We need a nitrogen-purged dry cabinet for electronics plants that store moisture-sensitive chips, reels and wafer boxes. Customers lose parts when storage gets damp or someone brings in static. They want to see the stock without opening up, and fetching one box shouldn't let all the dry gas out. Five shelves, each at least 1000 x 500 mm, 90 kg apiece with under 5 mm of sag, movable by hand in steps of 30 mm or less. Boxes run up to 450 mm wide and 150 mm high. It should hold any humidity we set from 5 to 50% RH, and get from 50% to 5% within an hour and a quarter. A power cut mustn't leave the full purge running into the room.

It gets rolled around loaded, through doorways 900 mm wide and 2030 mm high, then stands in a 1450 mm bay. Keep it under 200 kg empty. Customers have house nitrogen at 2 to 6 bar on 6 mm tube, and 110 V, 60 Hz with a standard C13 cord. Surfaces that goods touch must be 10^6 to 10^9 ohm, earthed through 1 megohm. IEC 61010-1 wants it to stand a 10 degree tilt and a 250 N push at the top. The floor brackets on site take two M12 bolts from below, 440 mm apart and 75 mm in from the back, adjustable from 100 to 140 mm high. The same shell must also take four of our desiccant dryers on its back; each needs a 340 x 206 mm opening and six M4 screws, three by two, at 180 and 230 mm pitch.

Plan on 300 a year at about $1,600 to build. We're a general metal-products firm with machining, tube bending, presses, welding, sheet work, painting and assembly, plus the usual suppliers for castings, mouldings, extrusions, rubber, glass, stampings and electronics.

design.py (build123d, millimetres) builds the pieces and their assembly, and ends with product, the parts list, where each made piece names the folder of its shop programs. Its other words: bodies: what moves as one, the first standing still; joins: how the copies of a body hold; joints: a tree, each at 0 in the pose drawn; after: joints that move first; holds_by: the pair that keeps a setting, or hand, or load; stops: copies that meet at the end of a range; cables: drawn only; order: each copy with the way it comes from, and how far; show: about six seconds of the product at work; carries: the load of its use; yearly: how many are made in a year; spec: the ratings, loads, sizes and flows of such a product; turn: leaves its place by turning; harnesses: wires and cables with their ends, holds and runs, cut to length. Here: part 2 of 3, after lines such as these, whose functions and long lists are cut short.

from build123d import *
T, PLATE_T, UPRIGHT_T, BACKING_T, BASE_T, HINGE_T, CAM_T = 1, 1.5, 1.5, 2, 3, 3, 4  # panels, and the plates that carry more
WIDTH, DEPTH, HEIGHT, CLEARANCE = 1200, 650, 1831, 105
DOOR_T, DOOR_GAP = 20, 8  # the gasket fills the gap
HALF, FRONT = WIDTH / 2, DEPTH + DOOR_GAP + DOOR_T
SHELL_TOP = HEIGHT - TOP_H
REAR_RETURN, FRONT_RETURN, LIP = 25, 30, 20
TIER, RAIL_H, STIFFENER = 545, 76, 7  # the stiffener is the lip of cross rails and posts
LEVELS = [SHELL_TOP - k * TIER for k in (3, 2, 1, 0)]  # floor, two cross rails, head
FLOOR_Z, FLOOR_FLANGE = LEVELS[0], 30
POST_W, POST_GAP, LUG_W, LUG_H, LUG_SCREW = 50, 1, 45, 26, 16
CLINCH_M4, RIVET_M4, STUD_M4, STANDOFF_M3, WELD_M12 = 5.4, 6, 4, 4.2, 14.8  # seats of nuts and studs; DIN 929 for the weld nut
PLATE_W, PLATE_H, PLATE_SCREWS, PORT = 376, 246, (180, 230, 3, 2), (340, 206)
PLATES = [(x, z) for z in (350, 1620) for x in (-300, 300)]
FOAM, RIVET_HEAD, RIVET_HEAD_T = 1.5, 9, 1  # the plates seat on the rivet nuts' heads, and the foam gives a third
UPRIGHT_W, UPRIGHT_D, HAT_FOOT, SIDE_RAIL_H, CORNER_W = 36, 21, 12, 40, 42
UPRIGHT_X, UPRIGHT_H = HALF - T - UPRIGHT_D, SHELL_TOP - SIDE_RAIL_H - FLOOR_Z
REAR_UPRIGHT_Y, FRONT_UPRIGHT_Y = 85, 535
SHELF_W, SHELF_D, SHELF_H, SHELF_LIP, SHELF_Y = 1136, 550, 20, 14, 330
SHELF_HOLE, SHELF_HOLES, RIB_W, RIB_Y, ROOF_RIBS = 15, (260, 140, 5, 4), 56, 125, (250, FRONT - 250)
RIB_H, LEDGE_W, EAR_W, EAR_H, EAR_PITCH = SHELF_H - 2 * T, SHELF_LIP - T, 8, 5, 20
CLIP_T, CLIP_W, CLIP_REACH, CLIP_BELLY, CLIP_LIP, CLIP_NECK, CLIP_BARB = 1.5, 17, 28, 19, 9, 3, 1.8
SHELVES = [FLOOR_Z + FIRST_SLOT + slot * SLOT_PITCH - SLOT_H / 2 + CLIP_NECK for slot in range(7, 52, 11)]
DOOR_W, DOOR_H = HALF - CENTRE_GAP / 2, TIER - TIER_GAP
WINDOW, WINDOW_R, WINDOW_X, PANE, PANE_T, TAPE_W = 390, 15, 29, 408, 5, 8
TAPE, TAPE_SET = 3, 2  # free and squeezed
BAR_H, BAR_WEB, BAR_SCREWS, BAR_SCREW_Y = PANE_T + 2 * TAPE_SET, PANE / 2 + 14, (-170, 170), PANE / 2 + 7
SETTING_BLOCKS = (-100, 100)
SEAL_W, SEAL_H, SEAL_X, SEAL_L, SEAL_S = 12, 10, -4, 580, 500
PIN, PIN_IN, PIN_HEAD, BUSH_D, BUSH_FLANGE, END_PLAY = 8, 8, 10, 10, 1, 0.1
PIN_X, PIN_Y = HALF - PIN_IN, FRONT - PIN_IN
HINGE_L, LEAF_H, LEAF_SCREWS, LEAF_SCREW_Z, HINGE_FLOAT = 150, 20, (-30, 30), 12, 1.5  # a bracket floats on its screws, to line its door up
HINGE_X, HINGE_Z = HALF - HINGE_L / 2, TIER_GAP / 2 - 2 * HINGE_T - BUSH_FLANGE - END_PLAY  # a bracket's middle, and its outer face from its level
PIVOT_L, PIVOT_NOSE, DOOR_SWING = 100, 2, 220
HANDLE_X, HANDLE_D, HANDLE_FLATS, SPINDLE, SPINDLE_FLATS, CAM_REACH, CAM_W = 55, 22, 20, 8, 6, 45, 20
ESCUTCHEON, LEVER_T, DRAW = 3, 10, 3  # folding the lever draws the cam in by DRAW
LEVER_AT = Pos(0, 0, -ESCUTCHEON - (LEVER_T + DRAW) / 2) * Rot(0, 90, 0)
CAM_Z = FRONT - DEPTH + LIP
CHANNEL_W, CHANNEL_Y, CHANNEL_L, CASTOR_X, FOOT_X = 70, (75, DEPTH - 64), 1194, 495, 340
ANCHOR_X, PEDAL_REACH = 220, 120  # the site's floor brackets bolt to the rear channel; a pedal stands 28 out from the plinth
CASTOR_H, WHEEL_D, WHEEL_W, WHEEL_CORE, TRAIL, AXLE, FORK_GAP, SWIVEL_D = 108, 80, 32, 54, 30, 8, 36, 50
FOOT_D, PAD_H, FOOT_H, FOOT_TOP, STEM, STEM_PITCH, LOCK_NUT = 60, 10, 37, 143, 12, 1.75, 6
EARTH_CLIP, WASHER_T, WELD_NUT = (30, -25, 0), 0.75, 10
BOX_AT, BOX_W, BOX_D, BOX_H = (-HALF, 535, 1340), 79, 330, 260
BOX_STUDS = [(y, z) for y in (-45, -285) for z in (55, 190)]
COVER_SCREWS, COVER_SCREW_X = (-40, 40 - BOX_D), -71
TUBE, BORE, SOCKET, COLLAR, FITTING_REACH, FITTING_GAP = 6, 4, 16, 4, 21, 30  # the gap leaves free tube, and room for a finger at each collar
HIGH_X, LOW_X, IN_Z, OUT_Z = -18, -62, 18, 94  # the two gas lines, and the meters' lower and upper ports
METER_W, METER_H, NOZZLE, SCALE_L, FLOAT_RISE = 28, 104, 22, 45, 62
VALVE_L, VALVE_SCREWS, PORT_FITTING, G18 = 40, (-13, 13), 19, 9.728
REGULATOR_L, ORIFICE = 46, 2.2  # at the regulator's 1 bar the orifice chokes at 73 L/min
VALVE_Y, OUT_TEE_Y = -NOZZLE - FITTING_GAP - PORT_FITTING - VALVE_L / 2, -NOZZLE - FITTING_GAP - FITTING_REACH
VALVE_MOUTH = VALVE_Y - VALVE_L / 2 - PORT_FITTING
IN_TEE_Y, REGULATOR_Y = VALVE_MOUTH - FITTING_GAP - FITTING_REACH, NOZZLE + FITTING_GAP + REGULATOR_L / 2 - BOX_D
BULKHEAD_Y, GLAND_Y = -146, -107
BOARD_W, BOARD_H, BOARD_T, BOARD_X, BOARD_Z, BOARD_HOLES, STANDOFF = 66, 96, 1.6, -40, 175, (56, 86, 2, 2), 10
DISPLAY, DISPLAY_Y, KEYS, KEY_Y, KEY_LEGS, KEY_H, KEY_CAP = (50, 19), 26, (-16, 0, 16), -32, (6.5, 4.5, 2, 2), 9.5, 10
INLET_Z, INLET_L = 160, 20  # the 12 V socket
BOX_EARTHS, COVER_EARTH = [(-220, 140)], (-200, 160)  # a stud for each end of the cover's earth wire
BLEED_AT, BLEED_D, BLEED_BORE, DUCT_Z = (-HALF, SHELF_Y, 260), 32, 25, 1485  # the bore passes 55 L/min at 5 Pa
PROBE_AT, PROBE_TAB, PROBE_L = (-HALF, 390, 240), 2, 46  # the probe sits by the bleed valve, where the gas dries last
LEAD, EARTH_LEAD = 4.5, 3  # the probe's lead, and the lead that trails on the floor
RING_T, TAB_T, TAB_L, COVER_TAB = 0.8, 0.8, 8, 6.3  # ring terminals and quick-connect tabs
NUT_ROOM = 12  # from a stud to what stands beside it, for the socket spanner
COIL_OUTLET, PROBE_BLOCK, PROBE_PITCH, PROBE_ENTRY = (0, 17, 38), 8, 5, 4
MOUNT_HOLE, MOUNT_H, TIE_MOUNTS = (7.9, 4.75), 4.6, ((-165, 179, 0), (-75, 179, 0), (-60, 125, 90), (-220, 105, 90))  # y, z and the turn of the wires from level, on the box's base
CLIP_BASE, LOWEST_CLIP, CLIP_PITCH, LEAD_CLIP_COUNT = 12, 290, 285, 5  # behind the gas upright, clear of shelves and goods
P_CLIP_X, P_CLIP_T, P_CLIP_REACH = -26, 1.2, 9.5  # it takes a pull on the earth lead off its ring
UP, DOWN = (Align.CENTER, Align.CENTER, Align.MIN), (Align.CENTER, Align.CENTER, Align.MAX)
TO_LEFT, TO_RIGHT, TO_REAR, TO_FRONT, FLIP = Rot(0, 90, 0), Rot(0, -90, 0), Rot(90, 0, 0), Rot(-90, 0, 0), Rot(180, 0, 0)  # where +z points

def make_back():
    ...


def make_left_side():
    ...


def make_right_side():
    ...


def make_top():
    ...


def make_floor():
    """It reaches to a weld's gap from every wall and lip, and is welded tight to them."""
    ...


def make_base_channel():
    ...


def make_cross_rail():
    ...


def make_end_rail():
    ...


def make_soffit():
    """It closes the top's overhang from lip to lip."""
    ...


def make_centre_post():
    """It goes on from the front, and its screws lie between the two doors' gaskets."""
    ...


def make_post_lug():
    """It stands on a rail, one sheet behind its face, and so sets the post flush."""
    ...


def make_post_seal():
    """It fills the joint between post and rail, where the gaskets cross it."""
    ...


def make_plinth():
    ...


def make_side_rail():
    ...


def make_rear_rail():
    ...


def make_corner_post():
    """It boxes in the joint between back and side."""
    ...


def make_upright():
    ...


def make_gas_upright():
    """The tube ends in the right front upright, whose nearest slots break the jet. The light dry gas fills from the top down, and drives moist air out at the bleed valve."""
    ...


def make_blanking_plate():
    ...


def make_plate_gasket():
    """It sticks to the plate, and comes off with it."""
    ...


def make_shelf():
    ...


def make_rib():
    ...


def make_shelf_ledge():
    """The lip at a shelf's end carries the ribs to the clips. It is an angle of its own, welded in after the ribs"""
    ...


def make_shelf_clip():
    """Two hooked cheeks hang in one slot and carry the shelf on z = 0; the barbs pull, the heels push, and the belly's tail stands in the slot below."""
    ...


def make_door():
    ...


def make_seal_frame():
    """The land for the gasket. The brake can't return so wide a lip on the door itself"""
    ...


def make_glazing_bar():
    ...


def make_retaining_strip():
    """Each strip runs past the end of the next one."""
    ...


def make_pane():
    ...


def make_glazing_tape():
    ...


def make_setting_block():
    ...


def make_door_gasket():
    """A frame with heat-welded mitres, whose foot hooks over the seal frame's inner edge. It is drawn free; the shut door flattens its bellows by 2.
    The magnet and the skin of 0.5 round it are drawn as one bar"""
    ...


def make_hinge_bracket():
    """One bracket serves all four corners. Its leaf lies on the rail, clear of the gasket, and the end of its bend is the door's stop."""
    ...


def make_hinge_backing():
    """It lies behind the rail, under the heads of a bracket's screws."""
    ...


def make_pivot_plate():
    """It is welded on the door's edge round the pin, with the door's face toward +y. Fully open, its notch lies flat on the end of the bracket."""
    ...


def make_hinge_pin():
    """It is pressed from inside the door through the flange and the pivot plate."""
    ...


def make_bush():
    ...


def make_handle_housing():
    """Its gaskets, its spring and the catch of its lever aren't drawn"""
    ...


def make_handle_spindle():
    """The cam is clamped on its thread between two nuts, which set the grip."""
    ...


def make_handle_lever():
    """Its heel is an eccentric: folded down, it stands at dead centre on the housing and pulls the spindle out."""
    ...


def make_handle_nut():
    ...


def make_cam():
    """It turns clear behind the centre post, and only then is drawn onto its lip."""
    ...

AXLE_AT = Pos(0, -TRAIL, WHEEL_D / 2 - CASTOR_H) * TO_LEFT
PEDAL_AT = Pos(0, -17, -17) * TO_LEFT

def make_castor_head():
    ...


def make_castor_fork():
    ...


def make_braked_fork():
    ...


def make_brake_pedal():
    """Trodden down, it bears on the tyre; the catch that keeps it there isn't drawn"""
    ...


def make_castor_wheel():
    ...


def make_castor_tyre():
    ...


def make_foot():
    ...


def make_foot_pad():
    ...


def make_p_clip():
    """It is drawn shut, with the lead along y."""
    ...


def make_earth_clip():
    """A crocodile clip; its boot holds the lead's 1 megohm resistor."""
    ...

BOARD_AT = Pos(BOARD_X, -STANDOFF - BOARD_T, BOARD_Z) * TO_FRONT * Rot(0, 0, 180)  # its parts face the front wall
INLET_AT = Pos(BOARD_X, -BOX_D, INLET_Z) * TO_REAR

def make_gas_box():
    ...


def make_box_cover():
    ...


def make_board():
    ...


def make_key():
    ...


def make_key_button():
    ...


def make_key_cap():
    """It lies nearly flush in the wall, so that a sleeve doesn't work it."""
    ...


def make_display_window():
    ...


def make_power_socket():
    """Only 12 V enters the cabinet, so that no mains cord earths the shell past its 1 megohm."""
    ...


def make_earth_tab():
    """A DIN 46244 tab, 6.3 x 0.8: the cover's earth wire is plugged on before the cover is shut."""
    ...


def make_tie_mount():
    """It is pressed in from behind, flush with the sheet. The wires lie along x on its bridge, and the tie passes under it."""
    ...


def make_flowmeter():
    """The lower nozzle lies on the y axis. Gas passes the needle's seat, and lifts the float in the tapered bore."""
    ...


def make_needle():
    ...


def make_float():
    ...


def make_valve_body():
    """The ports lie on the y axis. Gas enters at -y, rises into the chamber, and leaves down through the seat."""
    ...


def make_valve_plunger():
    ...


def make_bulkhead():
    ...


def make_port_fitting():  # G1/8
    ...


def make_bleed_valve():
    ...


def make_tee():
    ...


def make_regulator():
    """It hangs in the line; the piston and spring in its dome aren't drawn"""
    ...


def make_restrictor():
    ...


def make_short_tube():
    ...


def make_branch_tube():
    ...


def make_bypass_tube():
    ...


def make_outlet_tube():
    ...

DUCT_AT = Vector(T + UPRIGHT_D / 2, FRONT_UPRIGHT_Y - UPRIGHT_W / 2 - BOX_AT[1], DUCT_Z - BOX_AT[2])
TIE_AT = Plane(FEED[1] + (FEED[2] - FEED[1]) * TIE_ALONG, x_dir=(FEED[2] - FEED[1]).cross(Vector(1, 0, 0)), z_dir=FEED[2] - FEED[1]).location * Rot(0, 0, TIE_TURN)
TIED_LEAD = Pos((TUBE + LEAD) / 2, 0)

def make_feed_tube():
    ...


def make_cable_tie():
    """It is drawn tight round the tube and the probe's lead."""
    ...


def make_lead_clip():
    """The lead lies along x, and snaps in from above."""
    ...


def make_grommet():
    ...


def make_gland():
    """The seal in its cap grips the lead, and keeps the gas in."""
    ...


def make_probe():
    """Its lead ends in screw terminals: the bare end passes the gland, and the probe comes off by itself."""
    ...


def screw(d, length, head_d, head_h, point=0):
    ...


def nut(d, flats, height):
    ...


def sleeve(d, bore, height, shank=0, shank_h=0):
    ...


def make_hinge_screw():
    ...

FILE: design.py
def make_rivet_nut():
    """Its end is shut. It is drawn before it is set"""
    with BuildPart() as part:
        Cylinder(RIVET_HEAD / 2, RIVET_HEAD_T, align=UP)
        Cylinder(RIVET_M4 / 2, 15, align=DOWN)
        Cylinder(2.35, 9, mode=Mode.SUBTRACT)
        Cylinder(2, 24, mode=Mode.SUBTRACT)
    return part.part


def make_weld_nut():
    with BuildPart() as part:
        add(nut(STEM, 19, WELD_NUT))
        Cylinder(WELD_M12 / 2 - 0.05, 1.4, align=DOWN)  # the collar that centres it
        Hole(STEM / 2)
    return part.part


def make_clinch_nut():
    """Its end is shut, so that no gas passes the screw."""
    with BuildPart() as part:
        Cylinder(4, 2, align=UP)
        Cylinder(3.2, 11, align=UP)
        Cylinder(CLINCH_M4 / 2, 0.9, align=DOWN)
        Cylinder(2, 14, mode=Mode.SUBTRACT)
    return part.part


def make_stud():
    with BuildPart() as stud:
        Cylinder(STUD_M4 / 2, 10, align=UP)
        chamfer(stud.edges().sort_by(Axis.Z)[-1], 0.45)
    return stud.part


# ---- Places
HANDS = (1, -1)  # left, right
TURNED, ENDS = {1: Rot(0, 0, 0), -1: Rot(0, 0, 180)}, (Rot(0, 0, 0), Rot(0, 180, 0))
DOOR_Z = [z + TIER / 2 for z in LEVELS[:3]]
LEAVES = [(s, z) for z in DOOR_Z for s in HANDS]
DOORS = [Pos(s * (HALF - DOOR_W / 2), FRONT, z) * TO_REAR * TURNED[s] for s, z in LEAVES]
WINDOWS = [door * Pos(WINDOW_X, 0, T) for door in DOORS]
WINDOW_SIDES = [window * Rot(0, 0, a) for window in WINDOWS for a in (0, 90, 180, 270)]
HANDLES = [Pos(s * HANDLE_X, FRONT, z) * TO_REAR for s, z in LEAVES]
PIVOTS = [Pos(s * PIN_X, PIN_Y, z) * end * Pos(0, 0, DOOR_H / 2) for s, z in LEAVES for end in ENDS]  # each door's upper, then lower; +z points away from it
HINGES = [Pos(s * HINGE_X, PIN_Y, z) * end * Pos(0, 0, TIER / 2 - HINGE_Z) for s, z in LEAVES for end in ENDS]
BACKINGS = [hinge * Pos(0, DEPTH - PIN_Y - T, -LEAF_SCREW_Z) * TO_REAR for hinge in HINGES]
BLANKS = [Pos(x, 0, z) * TO_REAR for x, z in PLATES]
BLANK_SCREWS = [blank * hole for blank in BLANKS for hole in GridLocations(*PLATE_SCREWS).local_locations]
UPRIGHTS = [Pos(s * UPRIGHT_X, y, 0) * TURNED[s] for s in HANDS for y in (REAR_UPRIGHT_Y, FRONT_UPRIGHT_Y)]
POSTS = [Pos(0, DEPTH, z + TIER / 2) for z in LEVELS[:3]]
LUGS = [post * end * Pos(0, 0, (RAIL_H - TIER) / 2) for post in POSTS for end in ENDS]
LUG_SCREWS = [lug * Pos(0, 0, LUG_SCREW) * TO_FRONT for lug in LUGS]
CASTORS = [Pos(s * CASTOR_X, y, CASTOR_H) for y in CHANNEL_Y for s in HANDS]
FEET = [Pos(s * FOOT_X, y, CASTOR_H) for y in CHANNEL_Y for s in HANDS]
ANCHORS = [Pos(s * ANCHOR_X, CHANNEL_Y[0], CASTOR_H) for s in HANDS]
BOX = Pos(BOX_AT)
COVER_SEATS = [BOX * at for y in COVER_SCREWS for at in (Pos(COVER_SCREW_X, y, 0) * FLIP, Pos(COVER_SCREW_X, y, BOX_H))]
METERS = [BOX * Pos(x, 0, IN_Z) for x in (HIGH_X, LOW_X)]
VALVE = BOX * Pos(HIGH_X, VALVE_Y, IN_Z)
WALL_PORT, GLAND = (BOX * Pos(-T, y, OUT_Z) * TO_RIGHT for y in (BULKHEAD_Y, GLAND_Y))
GAS_INLET, BLEED = BOX * Pos(LOW_X, -BOX_D, IN_Z) * TO_REAR, Pos(BLEED_AT) * TO_RIGHT
BOARD_POSTS = [BOX * BOARD_AT * hole * FLIP for hole in GridLocations(*BOARD_HOLES).local_locations]
EARTHS = [*[(BOX * Pos(0, *at) * TO_RIGHT, T) for at in BOX_EARTHS], (BOX * Pos(-BOX_W - T, *COVER_EARTH) * TO_LEFT, T), (Pos(0, CHANNEL_Y[0], CASTOR_H + BASE_T) * Rot(0, 180, 0), BASE_T)]
PROBE = Pos(PROBE_AT) * TO_LEFT * Location((0, 0, T), (0, 0, 90))  # its terminals face the upright
P_CLIP = Pos(P_CLIP_X, CHANNEL_Y[0], CASTOR_H) * FLIP * Rot(0, 0, -90)
STUDS = [BOX * Pos(T, y, z) * TO_RIGHT for y, z in BOX_STUDS] + [at for at, t in EARTHS] + [PROBE * Pos(0, 0, -T), P_CLIP * Pos(P_CLIP_REACH, 0, -BASE_T)]
EARTH_SEATS = [at * Pos(0, 0, t) for at, t in EARTHS]  # one ring or tab to a stud, between two serrated washers: the first bites the sheet, the second locks the nut
COVER_RING, COVER_TAB_AT, BASE_RING = (at * Pos(0, 0, WASHER_T) for at in EARTH_SEATS)
EARTH_STACKS = [t + WASHER_T + lug for (at, t), lug in zip(EARTHS, [RING_T, TAB_T, RING_T])]
STUD_SEATS = [at * Pos(0, 0, t) for at, t in zip(STUDS, [2 * T] * 4 + EARTH_STACKS + [T + PROBE_TAB, BASE_T + 2 * P_CLIP_T])]
VALVE_SEATS = [VALVE * Pos(0, y, -IN_Z) * FLIP for y in VALVE_SCREWS]
KEY_PLACES = [BOX * BOARD_AT * Pos(x, KEY_Y, BOARD_T) for x in KEYS]
LEAD_CLIPS = [Pos(-UPRIGHT_X - UPRIGHT_D / 2, FRONT_UPRIGHT_Y - UPRIGHT_W / 2, LOWEST_CLIP + k * CLIP_PITCH) * TO_REAR * Rot(0, 0, -90) for k in reversed(range(LEAD_CLIP_COUNT))]
MOUNTS = [BOX * Pos(-T, y, z) * TO_RIGHT * Rot(0, 0, 90 - turn) for y, z, turn in TIE_MOUNTS]
SHORT_TUBES = [BOX * Pos(at) for at in ((HIGH_X, -NOZZLE, IN_Z), (LOW_X, -NOZZLE, OUT_Z), (LOW_X, IN_TEE_Y - FITTING_REACH, IN_Z), (LOW_X, REGULATOR_Y - REGULATOR_L / 2, IN_Z))]

if __name__ == "__main__":
    upright, rib, cross_rail, end_rail, seal_frame = make_upright(), make_rib(), make_cross_rail(), make_end_rail(), make_seal_frame()
    side_rail, base_channel, plate, gasket = make_side_rail(), make_base_channel(), make_blanking_plate(), make_plate_gasket()
    post, lug, post_seal, corner_post = make_centre_post(), make_post_lug(), make_post_seal(), make_corner_post()
    shelf, ledge, clip, door, bar, strip = make_shelf(), make_shelf_ledge(), make_shelf_clip(), make_door(), make_glazing_bar(), make_retaining_strip()
    pane, tape, block, door_gasket = make_pane(), make_glazing_tape(), make_setting_block(), make_door_gasket()
    bracket, backing, pivot_plate, hinge_pin, bush = make_hinge_bracket(), make_hinge_backing(), make_pivot_plate(), make_hinge_pin(), make_bush()
    housing, spindle, lever, handle_nut, cam = make_handle_housing(), make_handle_spindle(), make_handle_lever(), make_handle_nut(), make_cam()
    head, fork, braked_fork, wheel, tyre = make_castor_head(), make_castor_fork(), make_braked_fork(), make_castor_wheel(), make_castor_tyre()
    pedal, foot, pad = make_brake_pedal(), make_foot(), make_foot_pad()
    meter, needle, ball, tee, stub, branch = make_flowmeter(), make_needle(), make_float(), make_tee(), make_short_tube(), make_branch_tube()
    bulkhead, port_fitting, stud, tie_mount, lead_clip = make_bulkhead(), make_port_fitting(), make_stud(), make_tie_mount(), make_lead_clip()
    key, button, cap = make_key(), make_key_button(), make_key_cap()
    hinge_screw, clinch, rivet_nut, weld_nut = make_hinge_screw(), make_clinch_nut(), make_rivet_nut(), make_weld_nut()
    m4, plate_screw, board_screw, tapping = screw(4, 8, 8, 3.1), screw(4, 12, 8, 3.1), screw(3, 6, 5.6, 2.4), screw(3.5, 6.5, 6.6, 2.9, 1.4)
    standoff, lock_washer = sleeve(STANDOFF_M3, 3, STANDOFF), sleeve(8, 4.3, WASHER_T)
    m4_nut, cam_nut, thin_nut = nut(4, 7, 3.2), nut(SPINDLE, 13, 4), nut(STEM, 18, LOCK_NUT)
    assembly = Compound(children=[
        Pos(0, 0, FLOOR_Z) * make_floor(),  # Floor
        Pos(0, 0, (SHELL_TOP + CLEARANCE) / 2) * TO_FRONT * make_back(),  # Back
        Pos(HALF, 0, 0) * make_left_side(),  # Left side
        Pos(-HALF, 0, 0) * make_right_side(),  # Right side
        Pos(0, (FRONT + T) / 2, HEIGHT) * FLIP * make_top(),  # Top
        *[Pos(0, y, CASTOR_H) * base_channel for y in CHANNEL_Y],  # Base channel
        *[at * Pos(0, 0, FLOOR_Z) * upright for at in UPRIGHTS[:3]],  # Upright
        UPRIGHTS[3] * Pos(0, 0, FLOOR_Z) * make_gas_upright(),  # Gas upright
        *[Pos(s * UPRIGHT_X, DEPTH / 2, SHELL_TOP - SIDE_RAIL_H / 2) * TURNED[s] * side_rail for s in HANDS],  # Side rail
        Pos(0, LIP, SHELL_TOP - SIDE_RAIL_H) * make_rear_rail(),  # Rear rail
        *[Pos(s * HALF, 0, FLOOR_Z + UPRIGHT_H / 2) * end * corner_post for s, end in zip(HANDS, ENDS)],  # Corner post
        *[Pos(0, DEPTH, z) * cross_rail for z in LEVELS[1:3]],  # Cross rail
        *[Pos(0, DEPTH, z) * end * Pos(0, 0, RAIL_H / 4) * end_rail for z, end in zip((FLOOR_Z, SHELL_TOP), ENDS)],  # End rail
        Pos(0, DEPTH - LIP, SHELL_TOP) * make_soffit(),  # Soffit
        *[at * post for at in POSTS],  # Centre post
        *[at * lug for at in LUGS],  # Post lug
        *[at * post_seal for at in LUGS],  # Post seal
        *[at * m4 for at in LUG_SCREWS],  # Post screw
        Pos(0, FRONT, CLEARANCE) * make_plinth(),  # Plinth
        *[at * Pos(0, 0, RIVET_HEAD_T - FOAM) * gasket for at in BLANKS],  # Plate gasket
        *[at * Pos(0, 0, RIVET_HEAD_T) * plate for at in BLANKS],  # Blanking plate
        *[at * Pos(0, 0, RIVET_HEAD_T + PLATE_T) * plate_screw for at in BLANK_SCREWS],  # Plate screw
        *[at * rivet_nut for at in BLANK_SCREWS],  # Rivet nut
        *[at * Pos(0, 0, -t) * FLIP * clinch for seats, t in ((LUG_SCREWS, T + BACKING_T), (COVER_SEATS, T)) for at in seats],  # Clinch nut
        *[at * Pos(0, 0, z) * TURNED[-1] * clip for z in SHELVES for at in UPRIGHTS],  # Shelf clip
        *[Pos(0, SHELF_Y, z + SHELF_H) * FLIP * shelf for z in SHELVES],  # Shelf
        *[Pos(0, SHELF_Y + s * RIB_Y, z + T) * rib for z in SHELVES for s in HANDS],  # Rib
        *[Pos(0, y, HEIGHT - T - RIB_H) * rib for y in ROOF_RIBS],  # Rib
        *[Pos(s * (SHELF_W / 2 - T), SHELF_Y, z) * Rot(0, 45 - 45 * s, 0) * ledge for z in SHELVES for s in HANDS],  # Shelf ledge
        *[at * door for at in DOORS],  # Door
        *[at * Pos(0, 0, DOOR_T) * FLIP * seal_frame for at in DOORS],  # Seal frame
        *[at * bar for at in WINDOW_SIDES],  # Glazing bar
        *[at * strip for at in WINDOW_SIDES],  # Retaining strip
        *[at * Pos(x, BAR_SCREW_Y, BAR_H + T) * tapping for at in WINDOW_SIDES for x in BAR_SCREWS],  # Strip screw
        *[at * Pos(0, 0, TAPE_SET) * pane for at in WINDOWS],  # Pane
        *[at * Pos(0, 0, z) * tape for at in WINDOWS for z in (TAPE_SET / 2, BAR_H - TAPE_SET / 2)],  # Glazing tape
        *[at * TURNED[s] * Pos(x, -PANE / 2) * block for at, (s, z) in zip(WINDOWS, LEAVES) for x in SETTING_BLOCKS],  # Setting block
        *[at * Pos(SEAL_X, 0, DOOR_T) * door_gasket for at in DOORS],  # Door gasket
        *[at * housing for at in HANDLES],  # Handle housing
        *[at * spindle for at in HANDLES],  # Handle spindle
        *[at * lever for at in HANDLES],  # Handle lever
        *[at * Pos(0, 0, T) * handle_nut for at in HANDLES],  # Handle nut
        *[at * Pos(0, 0, CAM_Z) * TURNED[s] * cam for at, (s, z) in zip(HANDLES, LEAVES)],  # Cam
        *[at * Pos(0, 0, CAM_Z + z) * cam_nut for at in HANDLES for z in (-4, CAM_T)],  # Cam nut
        *[at * Pos(DOOR_W / 2 - PIN_IN, e * (DOOR_H + HINGE_T) / 2, PIN_IN) * TO_FRONT * pivot_plate for at, (s, z) in zip(DOORS, LEAVES) for e in (s, -s)],  # Pivot plate
        *[at * Pos(0, 0, -T) * FLIP * hinge_pin for at in PIVOTS],  # Hinge pin
        *[at * Pos(0, 0, HINGE_T + END_PLAY + BUSH_FLANGE) * FLIP * bush for at in PIVOTS],  # Bush
        *[at * bracket for at in HINGES],  # Hinge bracket
        *[at * backing for at in BACKINGS],  # Hinge backing
        *[at * Pos(x, 0, BACKING_T) * hinge_screw for at in BACKINGS for x in LEAF_SCREWS],  # Hinge screw
        *[at * weld_nut for at in [*[at * Pos(0, 0, BASE_T) for at in CASTORS], *[at * FLIP for at in FEET], *[at * Pos(0, 0, BASE_T) for at in ANCHORS]]],  # Weld nut
        *[at * head for at in CASTORS],  # Castor head
        *[at * fork for at in CASTORS[:2]],  # Castor fork
        *[at * braked_fork for at in CASTORS[2:]],  # Braked fork
        *[at * pedal for at in CASTORS[2:]],  # Brake pedal
        *[at * AXLE_AT * wheel for at in CASTORS],  # Castor wheel
        *[at * AXLE_AT * tyre for at in CASTORS],  # Castor tyre
        *[at * Pos(0, 0, -CASTOR_H) * foot for at in FEET],  # Levelling foot
        *[at * Pos(0, 0, -CASTOR_H) * pad for at in FEET],  # Foot pad
        *[at * FLIP * Pos(0, 0, WELD_NUT) * thin_nut for at in FEET],  # Lock nut
        *[at * stud for at in STUDS],  # Stud
        *[at * lock_washer for at in STUD_SEATS + VALVE_SEATS + EARTH_SEATS],  # Lock washer
        *[at * Pos(0, 0, WASHER_T) * m4_nut for at in STUD_SEATS],  # Stud nut
        COVER_TAB_AT * make_earth_tab(),  # Earth tab
        P_CLIP * make_p_clip(),  # P-clip
        Pos(EARTH_CLIP) * make_earth_clip(),  # Earth clip
        BOX * make_gas_box(),  # Gas box
        BOX * make_box_cover(),  # Box cover
        *[at * Pos(0, 0, T + 0.2) * m4 for at in COVER_SEATS],  # Cover screw
        BOX * BOARD_AT * make_board(),  # Controller board
        *[at * Pos(0, 0, -BOARD_T - STANDOFF) * standoff for at in BOARD_POSTS],  # Standoff
        *[at * key for at in KEY_PLACES],  # Key
        *[at * button for at in KEY_PLACES],  # Key button
        *[at * cap for at in KEY_PLACES],  # Key cap
        *[at * board_screw for at in BOARD_POSTS],  # Board screw
        BOX * Pos(BOARD_X, 0, BOARD_Z + DISPLAY_Y) * TO_FRONT * make_display_window(),  # Display window
        BOX * INLET_AT * make_power_socket(),  # Power socket
        METERS[0] * meter,  # High flowmeter
        METERS[1] * meter,  # Low flowmeter
        METERS[0] * Pos(0, 10, 0) * TO_FRONT * needle,  # High needle
        METERS[1] * Pos(0, 10, 0) * TO_FRONT * needle,  # Low needle
        METERS[0] * Pos(0, METER_W / 2, 13.5) * ball,  # High float
        METERS[1] * Pos(0, METER_W / 2, 13.5) * ball,  # Low float
        VALVE * make_valve_body(),  # Solenoid valve
        VALVE * make_valve_plunger(),  # Valve plunger
        *[at * Pos(0, 0, WASHER_T) * m4 for at in VALVE_SEATS],  # Valve screw
        *[VALVE * way * Pos(0, 0, VALVE_L / 2) * port_fitting for way in (TO_FRONT, TO_REAR)],  # Port fitting
        *[BOX * Pos(LOW_X, y, z) * tee for y, z in ((IN_TEE_Y, IN_Z), (OUT_TEE_Y, OUT_Z))],  # Tee
        BOX * Pos(LOW_X, REGULATOR_Y, IN_Z) * make_regulator(),  # Regulator
        *[at * stub for at in SHORT_TUBES],  # Short tube
        SHORT_TUBES[2] * Pos(0, SOCKET, 0) * TO_REAR * make_restrictor(),  # Restrictor
        *[BOX * Pos(HIGH_X, y, z) * branch for y, z in ((VALVE_MOUTH, IN_Z), (-NOZZLE, OUT_Z))],  # Branch tube
        METERS[1] * make_bypass_tube(),  # Bypass tube
        BOX * Pos(0, 0, OUT_Z) * make_outlet_tube(),  # Outlet tube
        BOX * make_feed_tube(),  # Feed tube
        *[at * bulkhead for at in (GAS_INLET, WALL_PORT)],  # Bulkhead
        BLEED * make_bleed_valve(),  # Bleed valve
        BLEED * FLIP * Pos(0, 0, T) * nut(BLEED_D, 36, 5),  # Bleed nut
        *[at * Pos(0, 0, z) * TO_REAR * Pos(0, 0, T) * thin_nut for at in METERS for z in (0, OUT_Z - IN_Z)],  # Panel nut
        *[at * FLIP * Pos(0, 0, walls * T) * thin_nut for at, walls in ((GAS_INLET, 1), (WALL_PORT, 2), (BOX * INLET_AT, 1))],  # Panel nut
        GLAND * make_gland(),  # Cable gland
        GLAND * FLIP * Pos(0, 0, 2 * T) * thin_nut,  # Gland nut
        BOX * Pos(DUCT_AT + (0, UPRIGHT_T / 2, 0)) * TO_REAR * make_grommet(),  # Grommet
        BOX * TIE_AT * make_cable_tie(),  # Cable tie
        *[at * lead_clip for at in LEAD_CLIPS],  # Lead clip
        *[at * tie_mount for at in MOUNTS],  # Tie mount
        PROBE * make_probe(),  # Humidity probe
    ])


# ---- Product
COAT, X, Y, Z = "#485056 paint", [1, 0, 0], [0, 1, 0], [0, 0, 1]  # the coat is dissipative, 1e6 to 1e9 ohm
NX, NY, NZ = [-1, 0, 0], [0, -1, 0], [0, 0, -1]
PANELS = ["Floor", "Back", "Left side", "Right side", "Top", "Side rail", "Rear rail", "Corner post", "Cross rail", "End rail", "Soffit", "Centre post", "Post lug", "Plinth",
          "Blanking plate", "Shelf", "Shelf ledge", "Rib", "Door", "Seal frame", "Glazing bar", "Retaining strip", "Gas box", "Box cover"]
HANDLE = "lift-and-turn compression handle with lock, draw 3, cut-out 22 x 20"
CASTOR = "antistatic swivel castor 80 x 32, polyurethane on aluminium, stem M12, 230 kg"  # three carry the full cabinet
FOOT, KEY = "levelling foot M12 x 105, base 60, 500 kg", "tactile switch 6 x 6 x 9.5, through-hole, 3.4 N"
METER = {"High": "flowmeter 5 to 50 L/min with needle valve, 6 bar", "Low": "flowmeter 0.5 to 5 L/min with needle valve, 6 bar"}
SOLENOID = "solenoid valve 2/2, G1/8, 12 V DC 3 W, closed at rest, 8 bar, flying leads"


def made(name, material="steel DC01", finish=COAT, **more):
    return {name: {"folder": name.lower().replace(" ", "_"), "material": material, "finish": finish, **more}}


def bought(name, sold_as, material, finish, grams, *threads, **more):
    return {name: {"bought": sold_as, "material": material, "finish": finish, "grams": grams, "threads": list(threads), **more}}


def thread(d, pitch, start, end, male=True):
    start, end = ([0, 0, p] if isinstance(p, (int, float)) else p for p in (start, end))
    return {"male": male, "d": d, "pitch": pitch, "from": start, "to": end}


def some(name, count, lot=0, skip=0):
    """The copies of the lot-th set of so many."""
    return [f"{name}-{skip + lot * count + k + 1}" for k in range(count)]


def put(copies, way=None, travel=60, **more):
    return {"put": [copies] if isinstance(copies, str) else copies, **({"from": way, "travel": travel} if way else {}), **more}


def joined(copies, to, how):
    return [[to, copy, how] for copy in copies]


def point(place):
    return list(place.position)


def door_copies(i):
    counts = {"Door": 1, "Seal frame": 1, "Pivot plate": 2, "Hinge pin": 2, "Glazing bar": 4, "Retaining strip": 4, "Strip screw": 8, "Pane": 1, "Glazing tape": 2, "Setting block": 2,
              "Door gasket": 1, "Handle housing": 1, "Handle nut": 1}
    return [copy for name, count in counts.items() for copy in some(name, count, i)]


def door_joins(i):
    pan, frame, plates, pins = f"Door-{i + 1}", f"Seal frame-{i + 1}", some("Pivot plate", 2, i), some("Hinge pin", 2, i)
    return [*joined([frame, *some("Glazing bar", 4, i), *plates], pan, "weld"), *joined(pins, pan, "press"), *[[pin, plate, "press"] for pin, plate in zip(pins, plates)],
            *joined(some("Glazing tape", 2, i), f"Pane-{i + 1}", "glue"), *joined([f"Glazing tape-{2 * i + 1}", *some("Setting block", 2, i)], pan, "glue"), [f"Door gasket-{i + 1}", frame, "snap"]]

def door_steps(i):
    """A door is hung with its two brackets on its pins. Their screws are set from inside, so each door is lined up, or taken off, by itself."""
    n, (s, z), tapes, ends = i + 1, LEAVES[i], some("Glazing tape", 2, i), ((2 * i + 1, 1), (2 * i + 2, -1))
    steps = [put(f"Door-{n}"), put(some("Glazing bar", 4, i), NY), *[step for k, e in ends for step in (put(f"Pivot plate-{k}", [0, 0, e]), put(f"Hinge pin-{k}", path=[[0, 0, -12 * e], [0, -60, 0]]))],
             put(f"Seal frame-{n}", NY), put(some("Setting block", 2, i), path=[[0, 0, 20], [0, -60, 0]]),
             *[put(copies, NY) for copies in (tapes[0], f"Pane-{n}", tapes[1], some("Retaining strip", 4, i), some("Strip screw", 8, i), f"Door gasket-{n}")],
             put([f"Handle {part}-{n}" for part in ("housing", "spindle", "lever")], Y, 80), *[put(copy, NY, 80) for copy in (f"Handle nut-{n}", f"Cam nut-{2 * n - 1}", f"Cam-{n}", f"Cam nut-{2 * n}")]]
    screwed = []
    for k, e in ends:
        steps += [{"group": f"hinge {k}", "steps": [put(f"Hinge bracket-{k}"), put(f"Bush-{k}", [0, 0, -e])]}, put(f"@hinge {k}", [0, 0, e])]
        to_port = Vector(s * PLATES[1][0], 0, PLATES[0][1]) - BACKINGS[k - 1].position
        screwed += [{"group": f"backing {k}", "steps": [put(f"Hinge backing-{k}"), put(some("Hinge screw", 2, k - 1), NY)]},
                    put(f"@backing {k}", path=[[0, -28, 0], [0, 0, to_port.Z], [to_port.X, 0, 0], [0, -DEPTH - 50, 0]])]
    return [{"group": f"door {n}", "steps": steps}, put(f"@door {n}", path=[[s * 18, 0, 0], [0, 100, 0]]), *screwed]


def shelf_steps(k):
    return [put(some("Shelf clip", 2, 2 * k + j), path=[[0, 0, CLIP_BARB + 0.1], [-s * 200, 0, 0], [0, 0, 1.5 * RAIL_H], [0, 700, 0]]) for j, s in enumerate(HANDS)] + [
        {"group": f"shelf {k + 1}", "steps": [put(f"Shelf-{k + 1}"), put(some("Rib", 2, k), NZ), put(some("Shelf ledge", 2, k), NZ)]},
        put(f"@shelf {k + 1}", path=[[0, 0, RAIL_H + LUG_H + 5], [0, 700, 0]])]


def wire_end(on, by, place, **more):
    """The wire leaves along the place's z axis."""
    return {"on": on, "by": by, "at": point(place), "out": list(place.z_axis.direction), **more}


def ring(stud, seat, turn, **more):
    return wire_end(stud, "ring M4", seat * Rot(0, 0, turn) * TO_LEFT, row=list(seat.z_axis.direction), **more)


def board_plug(ref):
    return {"board": "Controller board-1", "ref": ref}


def hold(place, **how):
    """The wires pass along the place's z axis."""
    return {**how, "at": point(place), "along": list(place.z_axis.direction)}


def tied(n):
    return hold(MOUNTS[n - 1] * Pos(0, 0, MOUNT_H + 1.5) * TO_LEFT, tie=f"Tie mount-{n}")


def via(*points):
    """Where the fitter leads a wire, counted from the gas box's corner."""
    return [point(BOX * Pos(at)) for at in points]


UPRIGHT_COPIES, FORKS = some("Upright", 3) + ["Gas upright-1"], some("Castor fork", 2) + some("Braked fork", 2)
CLIP_COPIES, MOUNT_COPIES = some("Lead clip", len(LEAD_CLIPS)), some("Tie mount", len(MOUNTS))
BOX_EARTH_COPIES = {name: some(name, len(BOX_EARTHS), 0, len(BOX_STUDS)) for name in ("Stud", "Lock washer", "Stud nut")}
*BOX_WASHERS, COVER_WASHER, BASE_WASHER = some("Lock washer", len(EARTH_SEATS), 0, len(STUD_SEATS + VALVE_SEATS))  # under the rings and the tab
SIDES, RAILS = ["Left side-1", "Right side-1"], ["End rail-1", *some("Cross rail", 2), "End rail-2"]
EARTH = "AWG18 600 V green-yellow"  # UL 1015
BOARD_A, COIL_A, PROBE_A = 0.35, 0.25, 0.002
# A foot screws down to lift and level the cabinet, and up until it meets the floor tray
FOOT_DOWN, FOOT_UP, NUT_TURN = (round(360 * run / STEM_PITCH) for run in (22, FLOOR_Z - T - FOOT_TOP, CASTOR_H - WELD_NUT - LOCK_NUT - FOOT_H))
OUT_OF_BOX = [[0, -SOCKET - 2, 0], [-100, 0, 0]]
INTO_BOX = [[0, SOCKET + 2, 0], [-100, 0, 0]]
TUBE_ENDS = {"Short tube-1": ("High flowmeter-1", "Port fitting-1"), "Short tube-2": ("Low flowmeter-1", "Tee-2"), "Short tube-3": ("Tee-1", "Regulator-1"),
             "Short tube-4": ("Regulator-1", "Bulkhead-1"), "Branch tube-1": ("Port fitting-2", "Tee-1"), "Branch tube-2": ("High flowmeter-1", "Tee-2"),
             "Bypass tube-1": ("Low flowmeter-1", "Tee-1"), "Outlet tube-1": ("Tee-2", "Bulkhead-2"), "Feed tube-1": ("Bulkhead-2", "Grommet-1")}

product = {
    "name": "Nitrogen ESD dry cabinet, six doors",
    "yearly": 300,
    "pieces": {name: entry for piece in [
        *map(made, PANELS),
        *[made(name, "structural steel S355") for name in ("Base channel", "Upright", "Gas upright")], made("Pivot plate", "mild steel S235"),
        made("Hinge bracket", "mild steel S235", "zinc steel"), made("Hinge backing", finish="zinc steel"), made("Hinge pin", "stainless steel 303", "stainless steel"),
        made("Cam", "mild steel S235", "zinc steel"), made("Shelf clip", "steel S420MC", "nickel"), made("Plate gasket", "foam", "black foam"),
        made("Display window", "acrylic", "clear"), made("Controller board", "FR4", "green"),
        {name: {"bought": size} for name, size in {
            "Plate screw": "ISO7045 M4x12", "Post screw": "ISO7045 M4x8", "Cover screw": "ISO7045 M4x8", "Valve screw": "ISO7045 M4x8", "Hinge screw": "ISO7380 M5x8",
            "Board screw": "ISO7045 M3x6", "Strip screw": "TAPPING 3.5x6.5", "Standoff": "STANDOFF M3x10", "Stud": "STUD M4x10",
            "Stud nut": "ISO4032 M4", "Cam nut": "ISO4035 M8", "Lock nut": "ISO4035 M12", "Panel nut": "ISO4035 M12x1", "Gland nut": "ISO4035 M12x1.5", "Cable gland": "GLAND M12"}.items()},
        bought("Rivet nut", "blind rivet nut M4, closed end, flat head, sheet 0.5-2, steel", "zinc steel", "zinc steel", 2, thread(4, 0.7, -4.5, -12, False)),
        bought("Clinch nut", "blind self-clinching nut M4, for sheet from 1 mm", "zinc steel", "zinc steel", 2, thread(4, 0.7, -0.9, 6.5, False)),
        bought("Lock washer", "serrated lock washer DIN 6798 A, M4", "zinc steel", "zinc steel", 0.2),
        bought("Weld nut", "weld nut DIN 929 M12", "mild steel S235", COAT, 14, thread(STEM, STEM_PITCH, -1.4, WELD_NUT, False)),
        bought("Pane", "toughened glass 408 x 408 x 5, clear dissipative film on the inner face", "glass", "clear", 2080),
        bought("Glazing tape", "closed-cell conductive foam tape 8 x 3, conductive adhesive on both faces", "foam", "black foam", 5),  # it earths the pane's film
        bought("Setting block", "glazing setting block 40 x 13 x 7, self-adhesive", "rubber EPDM", "black rubber", 4),
        bought("Door gasket", "magnetic door gasket, clip-on, welded frame 580 x 500", "TPE", "grey rubber", 230),
        bought("Post seal", "closed-cell foam strip 2 x 2, self-adhesive", "foam", "black foam", 0.1),
        bought("Bush", "flanged wrapped bronze bush 8 x 10 x 4, flange 15", "phosphor bronze", "bronze", 1.8),  # it also earths the door
        bought("Handle housing", HANDLE, "zinc", "black paint", 110, thread(HANDLE_D, 1.5, 0, 14)),
        bought("Handle lever", HANDLE, "zinc", "black paint", 110), bought("Handle spindle", HANDLE, "zinc steel", "zinc steel", 45, thread(SPINDLE, 1.25, CAM_Z - 14, CAM_Z + 14)),
        bought("Handle nut", "panel nut M22 x 1.5", "zinc steel", "zinc steel", 8, thread(HANDLE_D, 1.5, 0, 4, False)),
        bought("Castor head", CASTOR, "zinc steel", "zinc steel", 90, thread(STEM, STEM_PITCH, 0, 18)),
        bought("Castor fork", CASTOR, "zinc steel", "zinc steel", 190), bought("Braked fork", CASTOR, "zinc steel", "zinc steel", 195), bought("Brake pedal", CASTOR, "zinc steel", "zinc steel", 65),
        bought("Castor wheel", CASTOR, "aluminium", "black paint", 130), bought("Castor tyre", CASTOR, "polyurethane", "light grey plastic", 95),
        bought("Levelling foot", FOOT, "zinc steel", "chrome", 210, thread(STEM, STEM_PITCH, FOOT_H, FOOT_TOP)), bought("Foot pad", FOOT, "pa6", "black plastic", 30),
        bought("Earth tab", "quick-connect tab 6.3 x 0.8 for an M4 stud, bent 90 degrees", "brass", "tin", 0.8),
        bought("P-clip", "nylon P-clip 3 mm, 10 wide, M4, black", "pa6", "black plastic", 0.5),
        bought("Earth clip", "crocodile clip of an earth lead, with 1 megohm resistor", "steel", "nickel", 6),
        bought("Key", KEY, "pa6", "black plastic", 0.25), bought("Key button", KEY, "pom", "grey plastic", 0.1), bought("Key cap", "round cap 10 for a 6 x 6 tactile switch", "abs", "grey plastic", 0.4),
        # The supply that plugs in isn't drawn: 100-240 V AC to 12 V 15 W, C14 inlet, reinforced insulation, unearthed output
        bought("Power socket", "panel socket for a 5.5 x 2.1 plug, M12 x 1, 12 V 2 A, insulated, flying leads", "pa6", "black plastic", 5, thread(12, 1, 0, -INLET_L)),
        *[piece for size, sold_as in METER.items() for piece in (
            bought(f"{size} flowmeter", sold_as, "acrylic", "clear", 110, *[thread(12, 1, [0, 0, z], [0, -NOZZLE, z]) for z in (0, OUT_Z - IN_Z)], thread(8, 0.75, [0, 14, 0], [0, METER_W, 0], False)),
            bought(f"{size} needle", sold_as, "brass", "black plastic", 15, thread(8, 0.75, 8, 20)), bought(f"{size} float", sold_as, "stainless steel 316", "stainless steel", 0.5))],
        bought("Solenoid valve", SOLENOID, "brass", "brass", 200, *[thread(G18, 0.907, [0, s * VALVE_L / 2, 0], [0, s * (VALVE_L / 2 - 8), 0], False) for s in HANDS],
               *[thread(4, 0.7, [0, y, T - IN_Z], [0, y, T - IN_Z + 9], False) for y in VALVE_SCREWS]),
        bought("Valve plunger", SOLENOID, "stainless steel 430", "stainless steel", 8),
        bought("Port fitting", "push-in pneumatic fitting G1/8, 6 mm tube, straight, 10 bar", "brass", "nickel", 14, thread(G18, 0.907, 0, -6)),
        bought("Bulkhead", "push-in bulkhead union M12 x 1, 6 mm tube, 10 bar", "brass", "nickel", 24, thread(12, 1, 0, COLLAR - NOZZLE)),
        bought("Bleed valve", "one-way flap vent M32 x 1.5, bore 25, opens at 10 Pa", "pa6", "black plastic", 16, thread(BLEED_D, 1.5, 0, -10)),
        bought("Bleed nut", "lock nut M32 x 1.5", "brass", "nickel", 13, thread(BLEED_D, 1.5, 0, 5, False)),
        bought("Tee", "push-in union tee, 6 mm tube, 10 bar", "pbt", "black plastic", 8),
        bought("Regulator", "in-line pressure regulator, push-in 6 mm, preset 1 bar, inlet 10 bar", "pbt", "black plastic", 25),
        bought("Restrictor", "orifice insert 2.2 for 6 x 4 tube", "brass", "brass", 0.6),
        *[bought(name, "polyurethane tube 6 x 4, 10 bar", "TPU", "black rubber", grams, tube=TUBE, flexible=True) for name, grams in (("Short tube", 1.2), ("Branch tube", 2), ("Bypass tube", 3), ("Outlet tube", 2), ("Feed tube", 4))],
        bought("Grommet", "rubber grommet 8 x 6, 1.5 mm panel", "rubber", "black rubber", 0.4),
        bought("Cable tie", "cable tie 2.5 x 100, nylon, 80 N", "pa66", "black plastic", 0.3, flexible=True),
        bought("Lead clip", "self-adhesive clip for a 4.5 mm lead, base 12 x 12", "pa6", "black plastic", 0.5),
        bought("Tie mount", "self-clinching cable tie mount for a 7.9 x 4.75 hole, 1 mm sheet", "zinc steel", "zinc steel", 1.1),
        bought("Humidity probe", "humidity and temperature sensor, 5 V, one-wire, 3% RH, screw terminals", "abs", "black plastic", 14),
    ] for name, entry in piece.items()},
    "bodies": {  # the springs of keys and valve, and the bleed valve's flap, stay undrawn in their bought units
        "cabinet": ["Floor-1"],
        **{f"door {i + 1}": door_copies(i) for i in range(6)},
        **{f"handle {n}": [f"Handle spindle-{n}", f"Cam-{n}", *some("Cam nut", 2, n - 1)] for n in range(1, 7)}, **{f"lever {n}": [f"Handle lever-{n}"] for n in range(1, 7)},
        **{f"key {n}": [f"Key button-{n}", f"Key cap-{n}"] for n in (1, 2, 3)},
        **{f"fork {k + 1}": [copy] for k, copy in enumerate(FORKS)}, **{f"brake {n}": [f"Brake pedal-{n}"] for n in (1, 2)},
        **{f"wheel {n}": [f"Castor wheel-{n}", f"Castor tyre-{n}"] for n in range(1, 5)},
        **{f"foot {n}": [f"Levelling foot-{n}", f"Foot pad-{n}"] for n in range(1, 5)}, **{f"lock nut {n}": [f"Lock nut-{n}"] for n in range(1, 5)},
        **{f"{size.lower()} {part}": [f"{size} {part}-1"] for size in METER for part in ("needle", "float")},
        "plunger": ["Valve plunger-1"],
    },
    "joins": [  # laps are spot welded, and the floor's seams and all relieved corners welded tight; the sealant in the stitched seams and under the wall's nuts isn't drawn
        *joined([*SIDES, "Back-1", "End rail-1", "Plinth-1", *some("Base channel", 2)], "Floor-1", "weld"), *joined(SIDES, "Plinth-1", "weld"),
        *joined([*SIDES, "Back-1", "Soffit-1", *some("Rib", 2, 5), *some("Side rail", 2)], "Top-1", "weld"), ["End rail-2", "Soffit-1", "weld"],
        *[join for k, wall in enumerate(SIDES) for join in joined(["Back-1", *RAILS, f"Side rail-{k + 1}", f"Corner post-{k + 1}", *UPRIGHT_COPIES[2 * k:2 * k + 2]], wall, "weld")],
        *joined(["Rear rail-1", *some("Corner post", 2)], "Back-1", "weld"),
        *[[f"Weld nut-{k + 1}", f"Base channel-{k // 2 % 2 + 1}", "weld"] for k in range(10)],
        *joined([*some("Stud", 4), "Stud-8"], "Right side-1", "press"), *joined([*BOX_EARTH_COPIES["Stud"], *MOUNT_COPIES], "Gas box-1", "press"),
        ["Stud-6", "Box cover-1", "press"], *joined(["Stud-7", "Stud-9"], "Base channel-1", "press"),
        *joined(some("Clinch nut", 4, 0, 6), "Gas box-1", "press"),  # studs, nuts and standoffs are clinched: the sheet flows into a groove that isn't drawn
        *[join for n in range(1, 7) for join in ([f"Post lug-{n}", RAILS[n // 2], "weld"], [f"Clinch nut-{n}", f"Post lug-{n}", "press"], [f"Post seal-{n}", RAILS[n // 2], "glue"])],
        *joined(some("Rivet nut", 24), "Back-1", "crimp"), *[[f"Plate gasket-{n}", f"Blanking plate-{n}", "glue"] for n in range(1, 5)],
        *[join for k in range(5) for join in joined(some("Rib", 2, k) + some("Shelf ledge", 2, k), f"Shelf-{k + 1}", "weld")],
        *[join for k in range(10) for join in joined(some("Rib", 2, k // 2), f"Shelf ledge-{k + 1}", "weld")],
        *[join for k, copy in enumerate(some("Shelf clip", 20)) for join in ([copy, UPRIGHT_COPIES[k % 4], "rests"], [f"Shelf-{k // 4 + 1}", copy, "rests"])],  # clips hook into any slot; their moving isn't a joint
        *[join for i in range(6) for join in door_joins(i)],
        *[[f"Bush-{n}", f"Hinge bracket-{n}", "press"] for n in range(1, 13)],  # hinge screws and castor stems are set with thread-locker, which is no join here
        *joined(some("Standoff", 4), "Gas box-1", "press"), ["Display window-1", "Gas box-1", "glue"], ["Grommet-1", "Gas upright-1", "snap"],
        *joined(some("Key", 3), "Controller board-1", "solder"), *[[f"Key cap-{n}", f"Key button-{n}", "press"] for n in (1, 2, 3)],
        ["Cable tie-1", "Feed tube-1", "tie"], *joined(CLIP_COPIES, "Gas upright-1", "glue"), ["Restrictor-1", "Short tube-3", "press"],
        *[[tube, end, "press"] for tube, ends in TUBE_ENDS.items() for end in ends],  # the fittings grip by a collet and seal by a ring
    ],
    "joints": [
        *[{"name": f"door {n}", "type": "hinge", "on": "cabinet", "moves": f"door {n}", "at": [s * PIN_X, PIN_Y, z], "axis": [0, 0, -s], "range": [0, DOOR_SWING],
           "after": {f"lever {n}": 90, f"handle {n}.slide": DRAW, f"handle {n}.turn": 90 * s}} for n, (s, z) in enumerate(LEAVES, 1)],
        *[joint for n, ((s, z), at) in enumerate(zip(LEAVES, HANDLES), 1) for joint in (
            {"name": f"handle {n}", "type": "turn-slide", "on": f"door {n}", "moves": f"handle {n}", "at": point(at), "axis": NY, "range": {"slide": [0, DRAW], "turn": sorted((0, 90 * s))},
             "after": {f"lever {n}": 90}, "holds_by": [f"Handle spindle-{n}", f"Handle housing-{n}"]},
            {"name": f"lever {n}", "type": "hinge", "on": f"handle {n}", "moves": f"lever {n}", "at": point(at * LEVER_AT), "axis": X, "range": [0, 90],
             "holds_by": [f"Handle lever-{n}", f"Handle housing-{n}"]})],
        *[{"name": f"brake {n}", "type": "hinge", "on": f"fork {n + 2}", "moves": f"brake {n}", "at": point(at * PEDAL_AT), "axis": X, "range": [0, 9],
           "holds_by": [f"Brake pedal-{n}", f"Braked fork-{n}"]} for n, at in enumerate(CASTORS[2:], 1)],
        *[{"name": f"swivel {n}", "type": "hinge", "on": "cabinet", "moves": f"fork {n}", "at": point(at), "axis": Z} for n, at in enumerate(CASTORS, 1)],
        *[{"name": f"wheel {n}", "type": "hinge", "on": f"fork {n}", "moves": f"wheel {n}", "at": point(at * AXLE_AT), "axis": X} for n, at in enumerate(CASTORS, 1)],
        *[joint for n, at in enumerate(FEET, 1) for screwed in [{"type": "screw", "at": point(at), "axis": Z, "pitch": STEM_PITCH}] for joint in (
            {"name": f"foot {n}", "on": "cabinet", "moves": f"foot {n}", **screwed, "range": [-FOOT_DOWN, FOOT_UP], "after": {f"lock nut {n}": -NUT_TURN}},
            {"name": f"lock nut {n}", "on": f"foot {n}", "moves": f"lock nut {n}", **screwed, "range": [-NUT_TURN, 0]})],
        *[joint for size, at in zip(("high", "low"), METERS) for joint in (
            {"name": f"{size} needle", "type": "screw", "on": "cabinet", "moves": f"{size} needle", "at": point(at), "axis": Y, "pitch": 0.75, "range": [0, 1800]},
            {"name": f"{size} float", "type": "slide", "on": "cabinet", "moves": f"{size} float", "at": point(at * Pos(0, METER_W / 2, 0)), "axis": Z, "range": [0, FLOAT_RISE], "holds_by": "load"})],
        *[{"name": f"key {n}", "type": "slide", "on": "cabinet", "moves": f"key {n}", "at": point(at), "axis": NY, "range": [0, 0.25]} for n, at in enumerate(KEY_PLACES, 1)],
        {"name": "valve", "type": "slide", "on": "cabinet", "moves": "plunger", "at": point(VALVE), "axis": Z, "range": [0, 2]},
    ],
    "stops": [{"joint": f"door {k // 2 + 1}", "at": DOOR_SWING, "between": [f"Pivot plate-{k + 1}", f"Hinge bracket-{k + 1}"]} for k in range(12)],  # both hinges stop a door
    "harnesses": [  # the first three are laid in the gas box on the bench; J4 takes only the programmer
        {"name": "Bonding", "after": "Panel nut-7",  # the loop below the tie lets the cover come off far enough for a hand to reach its tab
         "ends": {"ring": ring("Stud-5", COVER_RING, 180), "cover": wire_end("Earth tab-1", "spade 6.3", COVER_TAB_AT * Pos(NUT_ROOM, 0, TAB_L + 2), row=Z)},
         "holds": {"t4": tied(4)},
         "runs": [["ring", 24.5, "t4", 150, *via((-20, -212, 76), (-36, -198, 100)), "cover"]],
         "wires": [["ESD", "ring.1", "cover.1", EARTH]]},
        {"name": "12 V", "after": "Panel nut-7",
         "ends": {"socket": wire_end("Power socket-1", "lead", BOX * INLET_AT * Pos(0, 0, -INLET_L) * FLIP, row=X, pitch=2), "board": board_plug("J1")}, "holds": {"t1": tied(1), "t2": tied(2)},
         "runs": [{"via": ["socket", 152, "t1", 91, "t2", 60, *via((-14, -50, 170)), "board"], "cover": "twisted"}],
         "wires": [["+12V", "socket.1", "board.1", "AWG22 red", BOARD_A], ["GND", "socket.2", "board.2", "AWG22 black", BOARD_A]]},
        {"name": "Valve", "after": "Panel nut-7", "ends": {"coil": wire_end("Solenoid valve-1", "lead", VALVE * Pos(COIL_OUTLET) * TO_FRONT, row=X, pitch=2), "board": board_plug("J2")},
         "holds": {"t3": tied(3)}, "runs": [{"via": ["coil", 80, *via((-10, -60, 72)), "t3", 70, *via((-12, -54, 154)), "board"], "cover": "twisted"}],
         "wires": [["+12V", "coil.1", "board.1", "AWG24 red", COIL_A], ["COIL", "coil.2", "board.2", "AWG24 black", COIL_A]]},
        {"name": "Probe", "after": "Lead clip-1",  # the ferrules go through the gland from the box, and the plug stays there
         "ends": {"board": board_plug("J3"), "probe": wire_end("Humidity probe-1", "ferrule", PROBE * Pos(NUT_ROOM + PROBE_L + PROBE_BLOCK, 0, PROBE_ENTRY) * TO_LEFT, row=Z, pitch=PROBE_PITCH)},
         "holds": {"gland": hold(GLAND * Pos(0, 0, 17) * FLIP, by="Cable gland-1"), "tie": hold(BOX * TIE_AT * TIED_LEAD, by="Cable tie-1", after="Cable tie-1"),
                   **{f"c{n}": hold(at * Pos(0, 0, LEAD / 2 + 1) * TO_LEFT, by=f"Lead clip-{n}") for n, at in enumerate(LEAD_CLIPS, 1)}},
         "runs": [["board", 150, *via((-60, -65, 158), (-48, -102, 125)), "gland", 68, "tie"],
                  {"via": ["tie", 118, *via((29, -67, 114), (21, -59, 130), (12, -45, 139), (4, -31, 135), (6, -22, 118)), "c1"], "dressed": True},  # it turns down between the tube and the wall
                  ["c1", *[stage for n in range(2, len(LEAD_CLIPS) + 1) for stage in (CLIP_PITCH + 1, f"c{n}")], 87, "probe"]],
         "cables": [{"kind": "3x0.25 cable, black", "d": LEAD, "from": "board", "to": "probe",
                     "cores": [[net, pin, pin, colour, PROBE_A] for net, pin, colour in (("+5V", "1", "brown"), ("DATA", "2", "green"), ("GND", "3", "white"))]}]},
        {"name": "Earth lead", "after": "Earth clip-1", "ends": {"stud": ring("Stud-7", BASE_RING, 0), "clip": wire_end("Earth clip-1", "mould", Pos(EARTH_CLIP) * Pos(0, 0, 4) * TO_FRONT)},
         "holds": {"grip": hold(P_CLIP * Pos(0, 0, EARTH_LEAD / 2 + P_CLIP_T) * TO_FRONT, by="P-clip-1")},
         "runs": [["stud", 15, "grip", 215, [-42, 72, 85], [-34, 62, 30], [-8, 44, 3], [22, 5, 3], "clip"]],
         "cables": [{"kind": "1x0.75 flex, light grey", "d": EARTH_LEAD, "from": "stud", "to": "clip", "cores": [["ESD", "1", "1", "light grey", 0]]}]},
    ],
    "carries": [{"on": [copy], "newtons": 980} for copy in some("Shelf", 5)],
    "spec": {
        "size": [1280, None, HEIGHT], "grams": 165000, "volts": 12, "watts": 12, "bar": 6, "range_c": [10, 40], "meets": ["N2"],
        "wetted": [*TUBE_ENDS, *some("Bulkhead", 2), *some("Tee", 2), "Regulator-1", "Restrictor-1", *some("Port fitting", 2), "Solenoid valve-1", "Valve plunger-1",
                   *[f"{size} {part}-1" for size in METER for part in ("flowmeter", "needle", "float")], "Gas upright-1", "Bleed valve-1"],
        "mates": [["Bulkhead-1", "push-in 6", point(GAS_INLET * Pos(0, 0, 14)), NY], ["Weld nut-9", "M12"], ["Weld nut-10", "M12"]],
        "loads": [*[{"in": copy, "bar": 0.0002} for copy in ("Back-1", *some("Blanking plate", 4))],  # the bleed valve holds the room at 19 Pa with all that the restrictor passes
                  {"in": "Regulator-1", "bar": 6}, {"in": "Solenoid valve-1", "bar": 6}],
        "flows": [{"of": "nitrogen", "bar": 6, "in": point(GAS_INLET * Pos(0, 0, 10)), "out": point(BOX * Pos(DUCT_AT + (0, 8, 0))), "bore": 2,
                   "open": {"valve": 2, "high needle": 1800, "high float": 50, "low needle": 1800, "low float": 50}, "shut": {"valve": 0, "low needle": 0}}],
    },
    "order": [
        {"group": "base 1", "steps": [put("Base channel-1"), put([f"Weld nut-{n}" for n in (1, 2, 9, 10)], Z, 80), put(["Weld nut-5", "Weld nut-6"], NZ), put(["Stud-7", "Stud-9"], Z, 80)]},
        {"group": "base 2", "steps": [put("Base channel-2"), put(["Weld nut-3", "Weld nut-4"], Z, 80), put(["Weld nut-7", "Weld nut-8"], NZ)]},
        *[{"group": wall.lower(), "steps": [put(wall), *[put(copy, [-s, 0, 0]) for copy in (*UPRIGHT_COPIES[2 * k:2 * k + 2], f"Side rail-{k + 1}")],
                                            *([put(some("Stud", 4), X), put("Stud-8", NX)] if k else [])]} for k, (wall, s) in enumerate(zip(SIDES, HANDS))],
        *[{"group": f"lug {n}", "steps": [put(f"Post lug-{n}"), put(f"Clinch nut-{n}", NY)]} for n in range(1, 7)],
        *[{"group": copy.lower(), "steps": [put(copy), *[put(f"@lug {n}", Z if n % 2 else NZ) for n in range(1, 7) if n // 2 == k]]} for k, copy in enumerate(RAILS)],
        {"group": "top", "steps": [put("Top-1"), put(some("Rib", 2, 5), NZ)]},
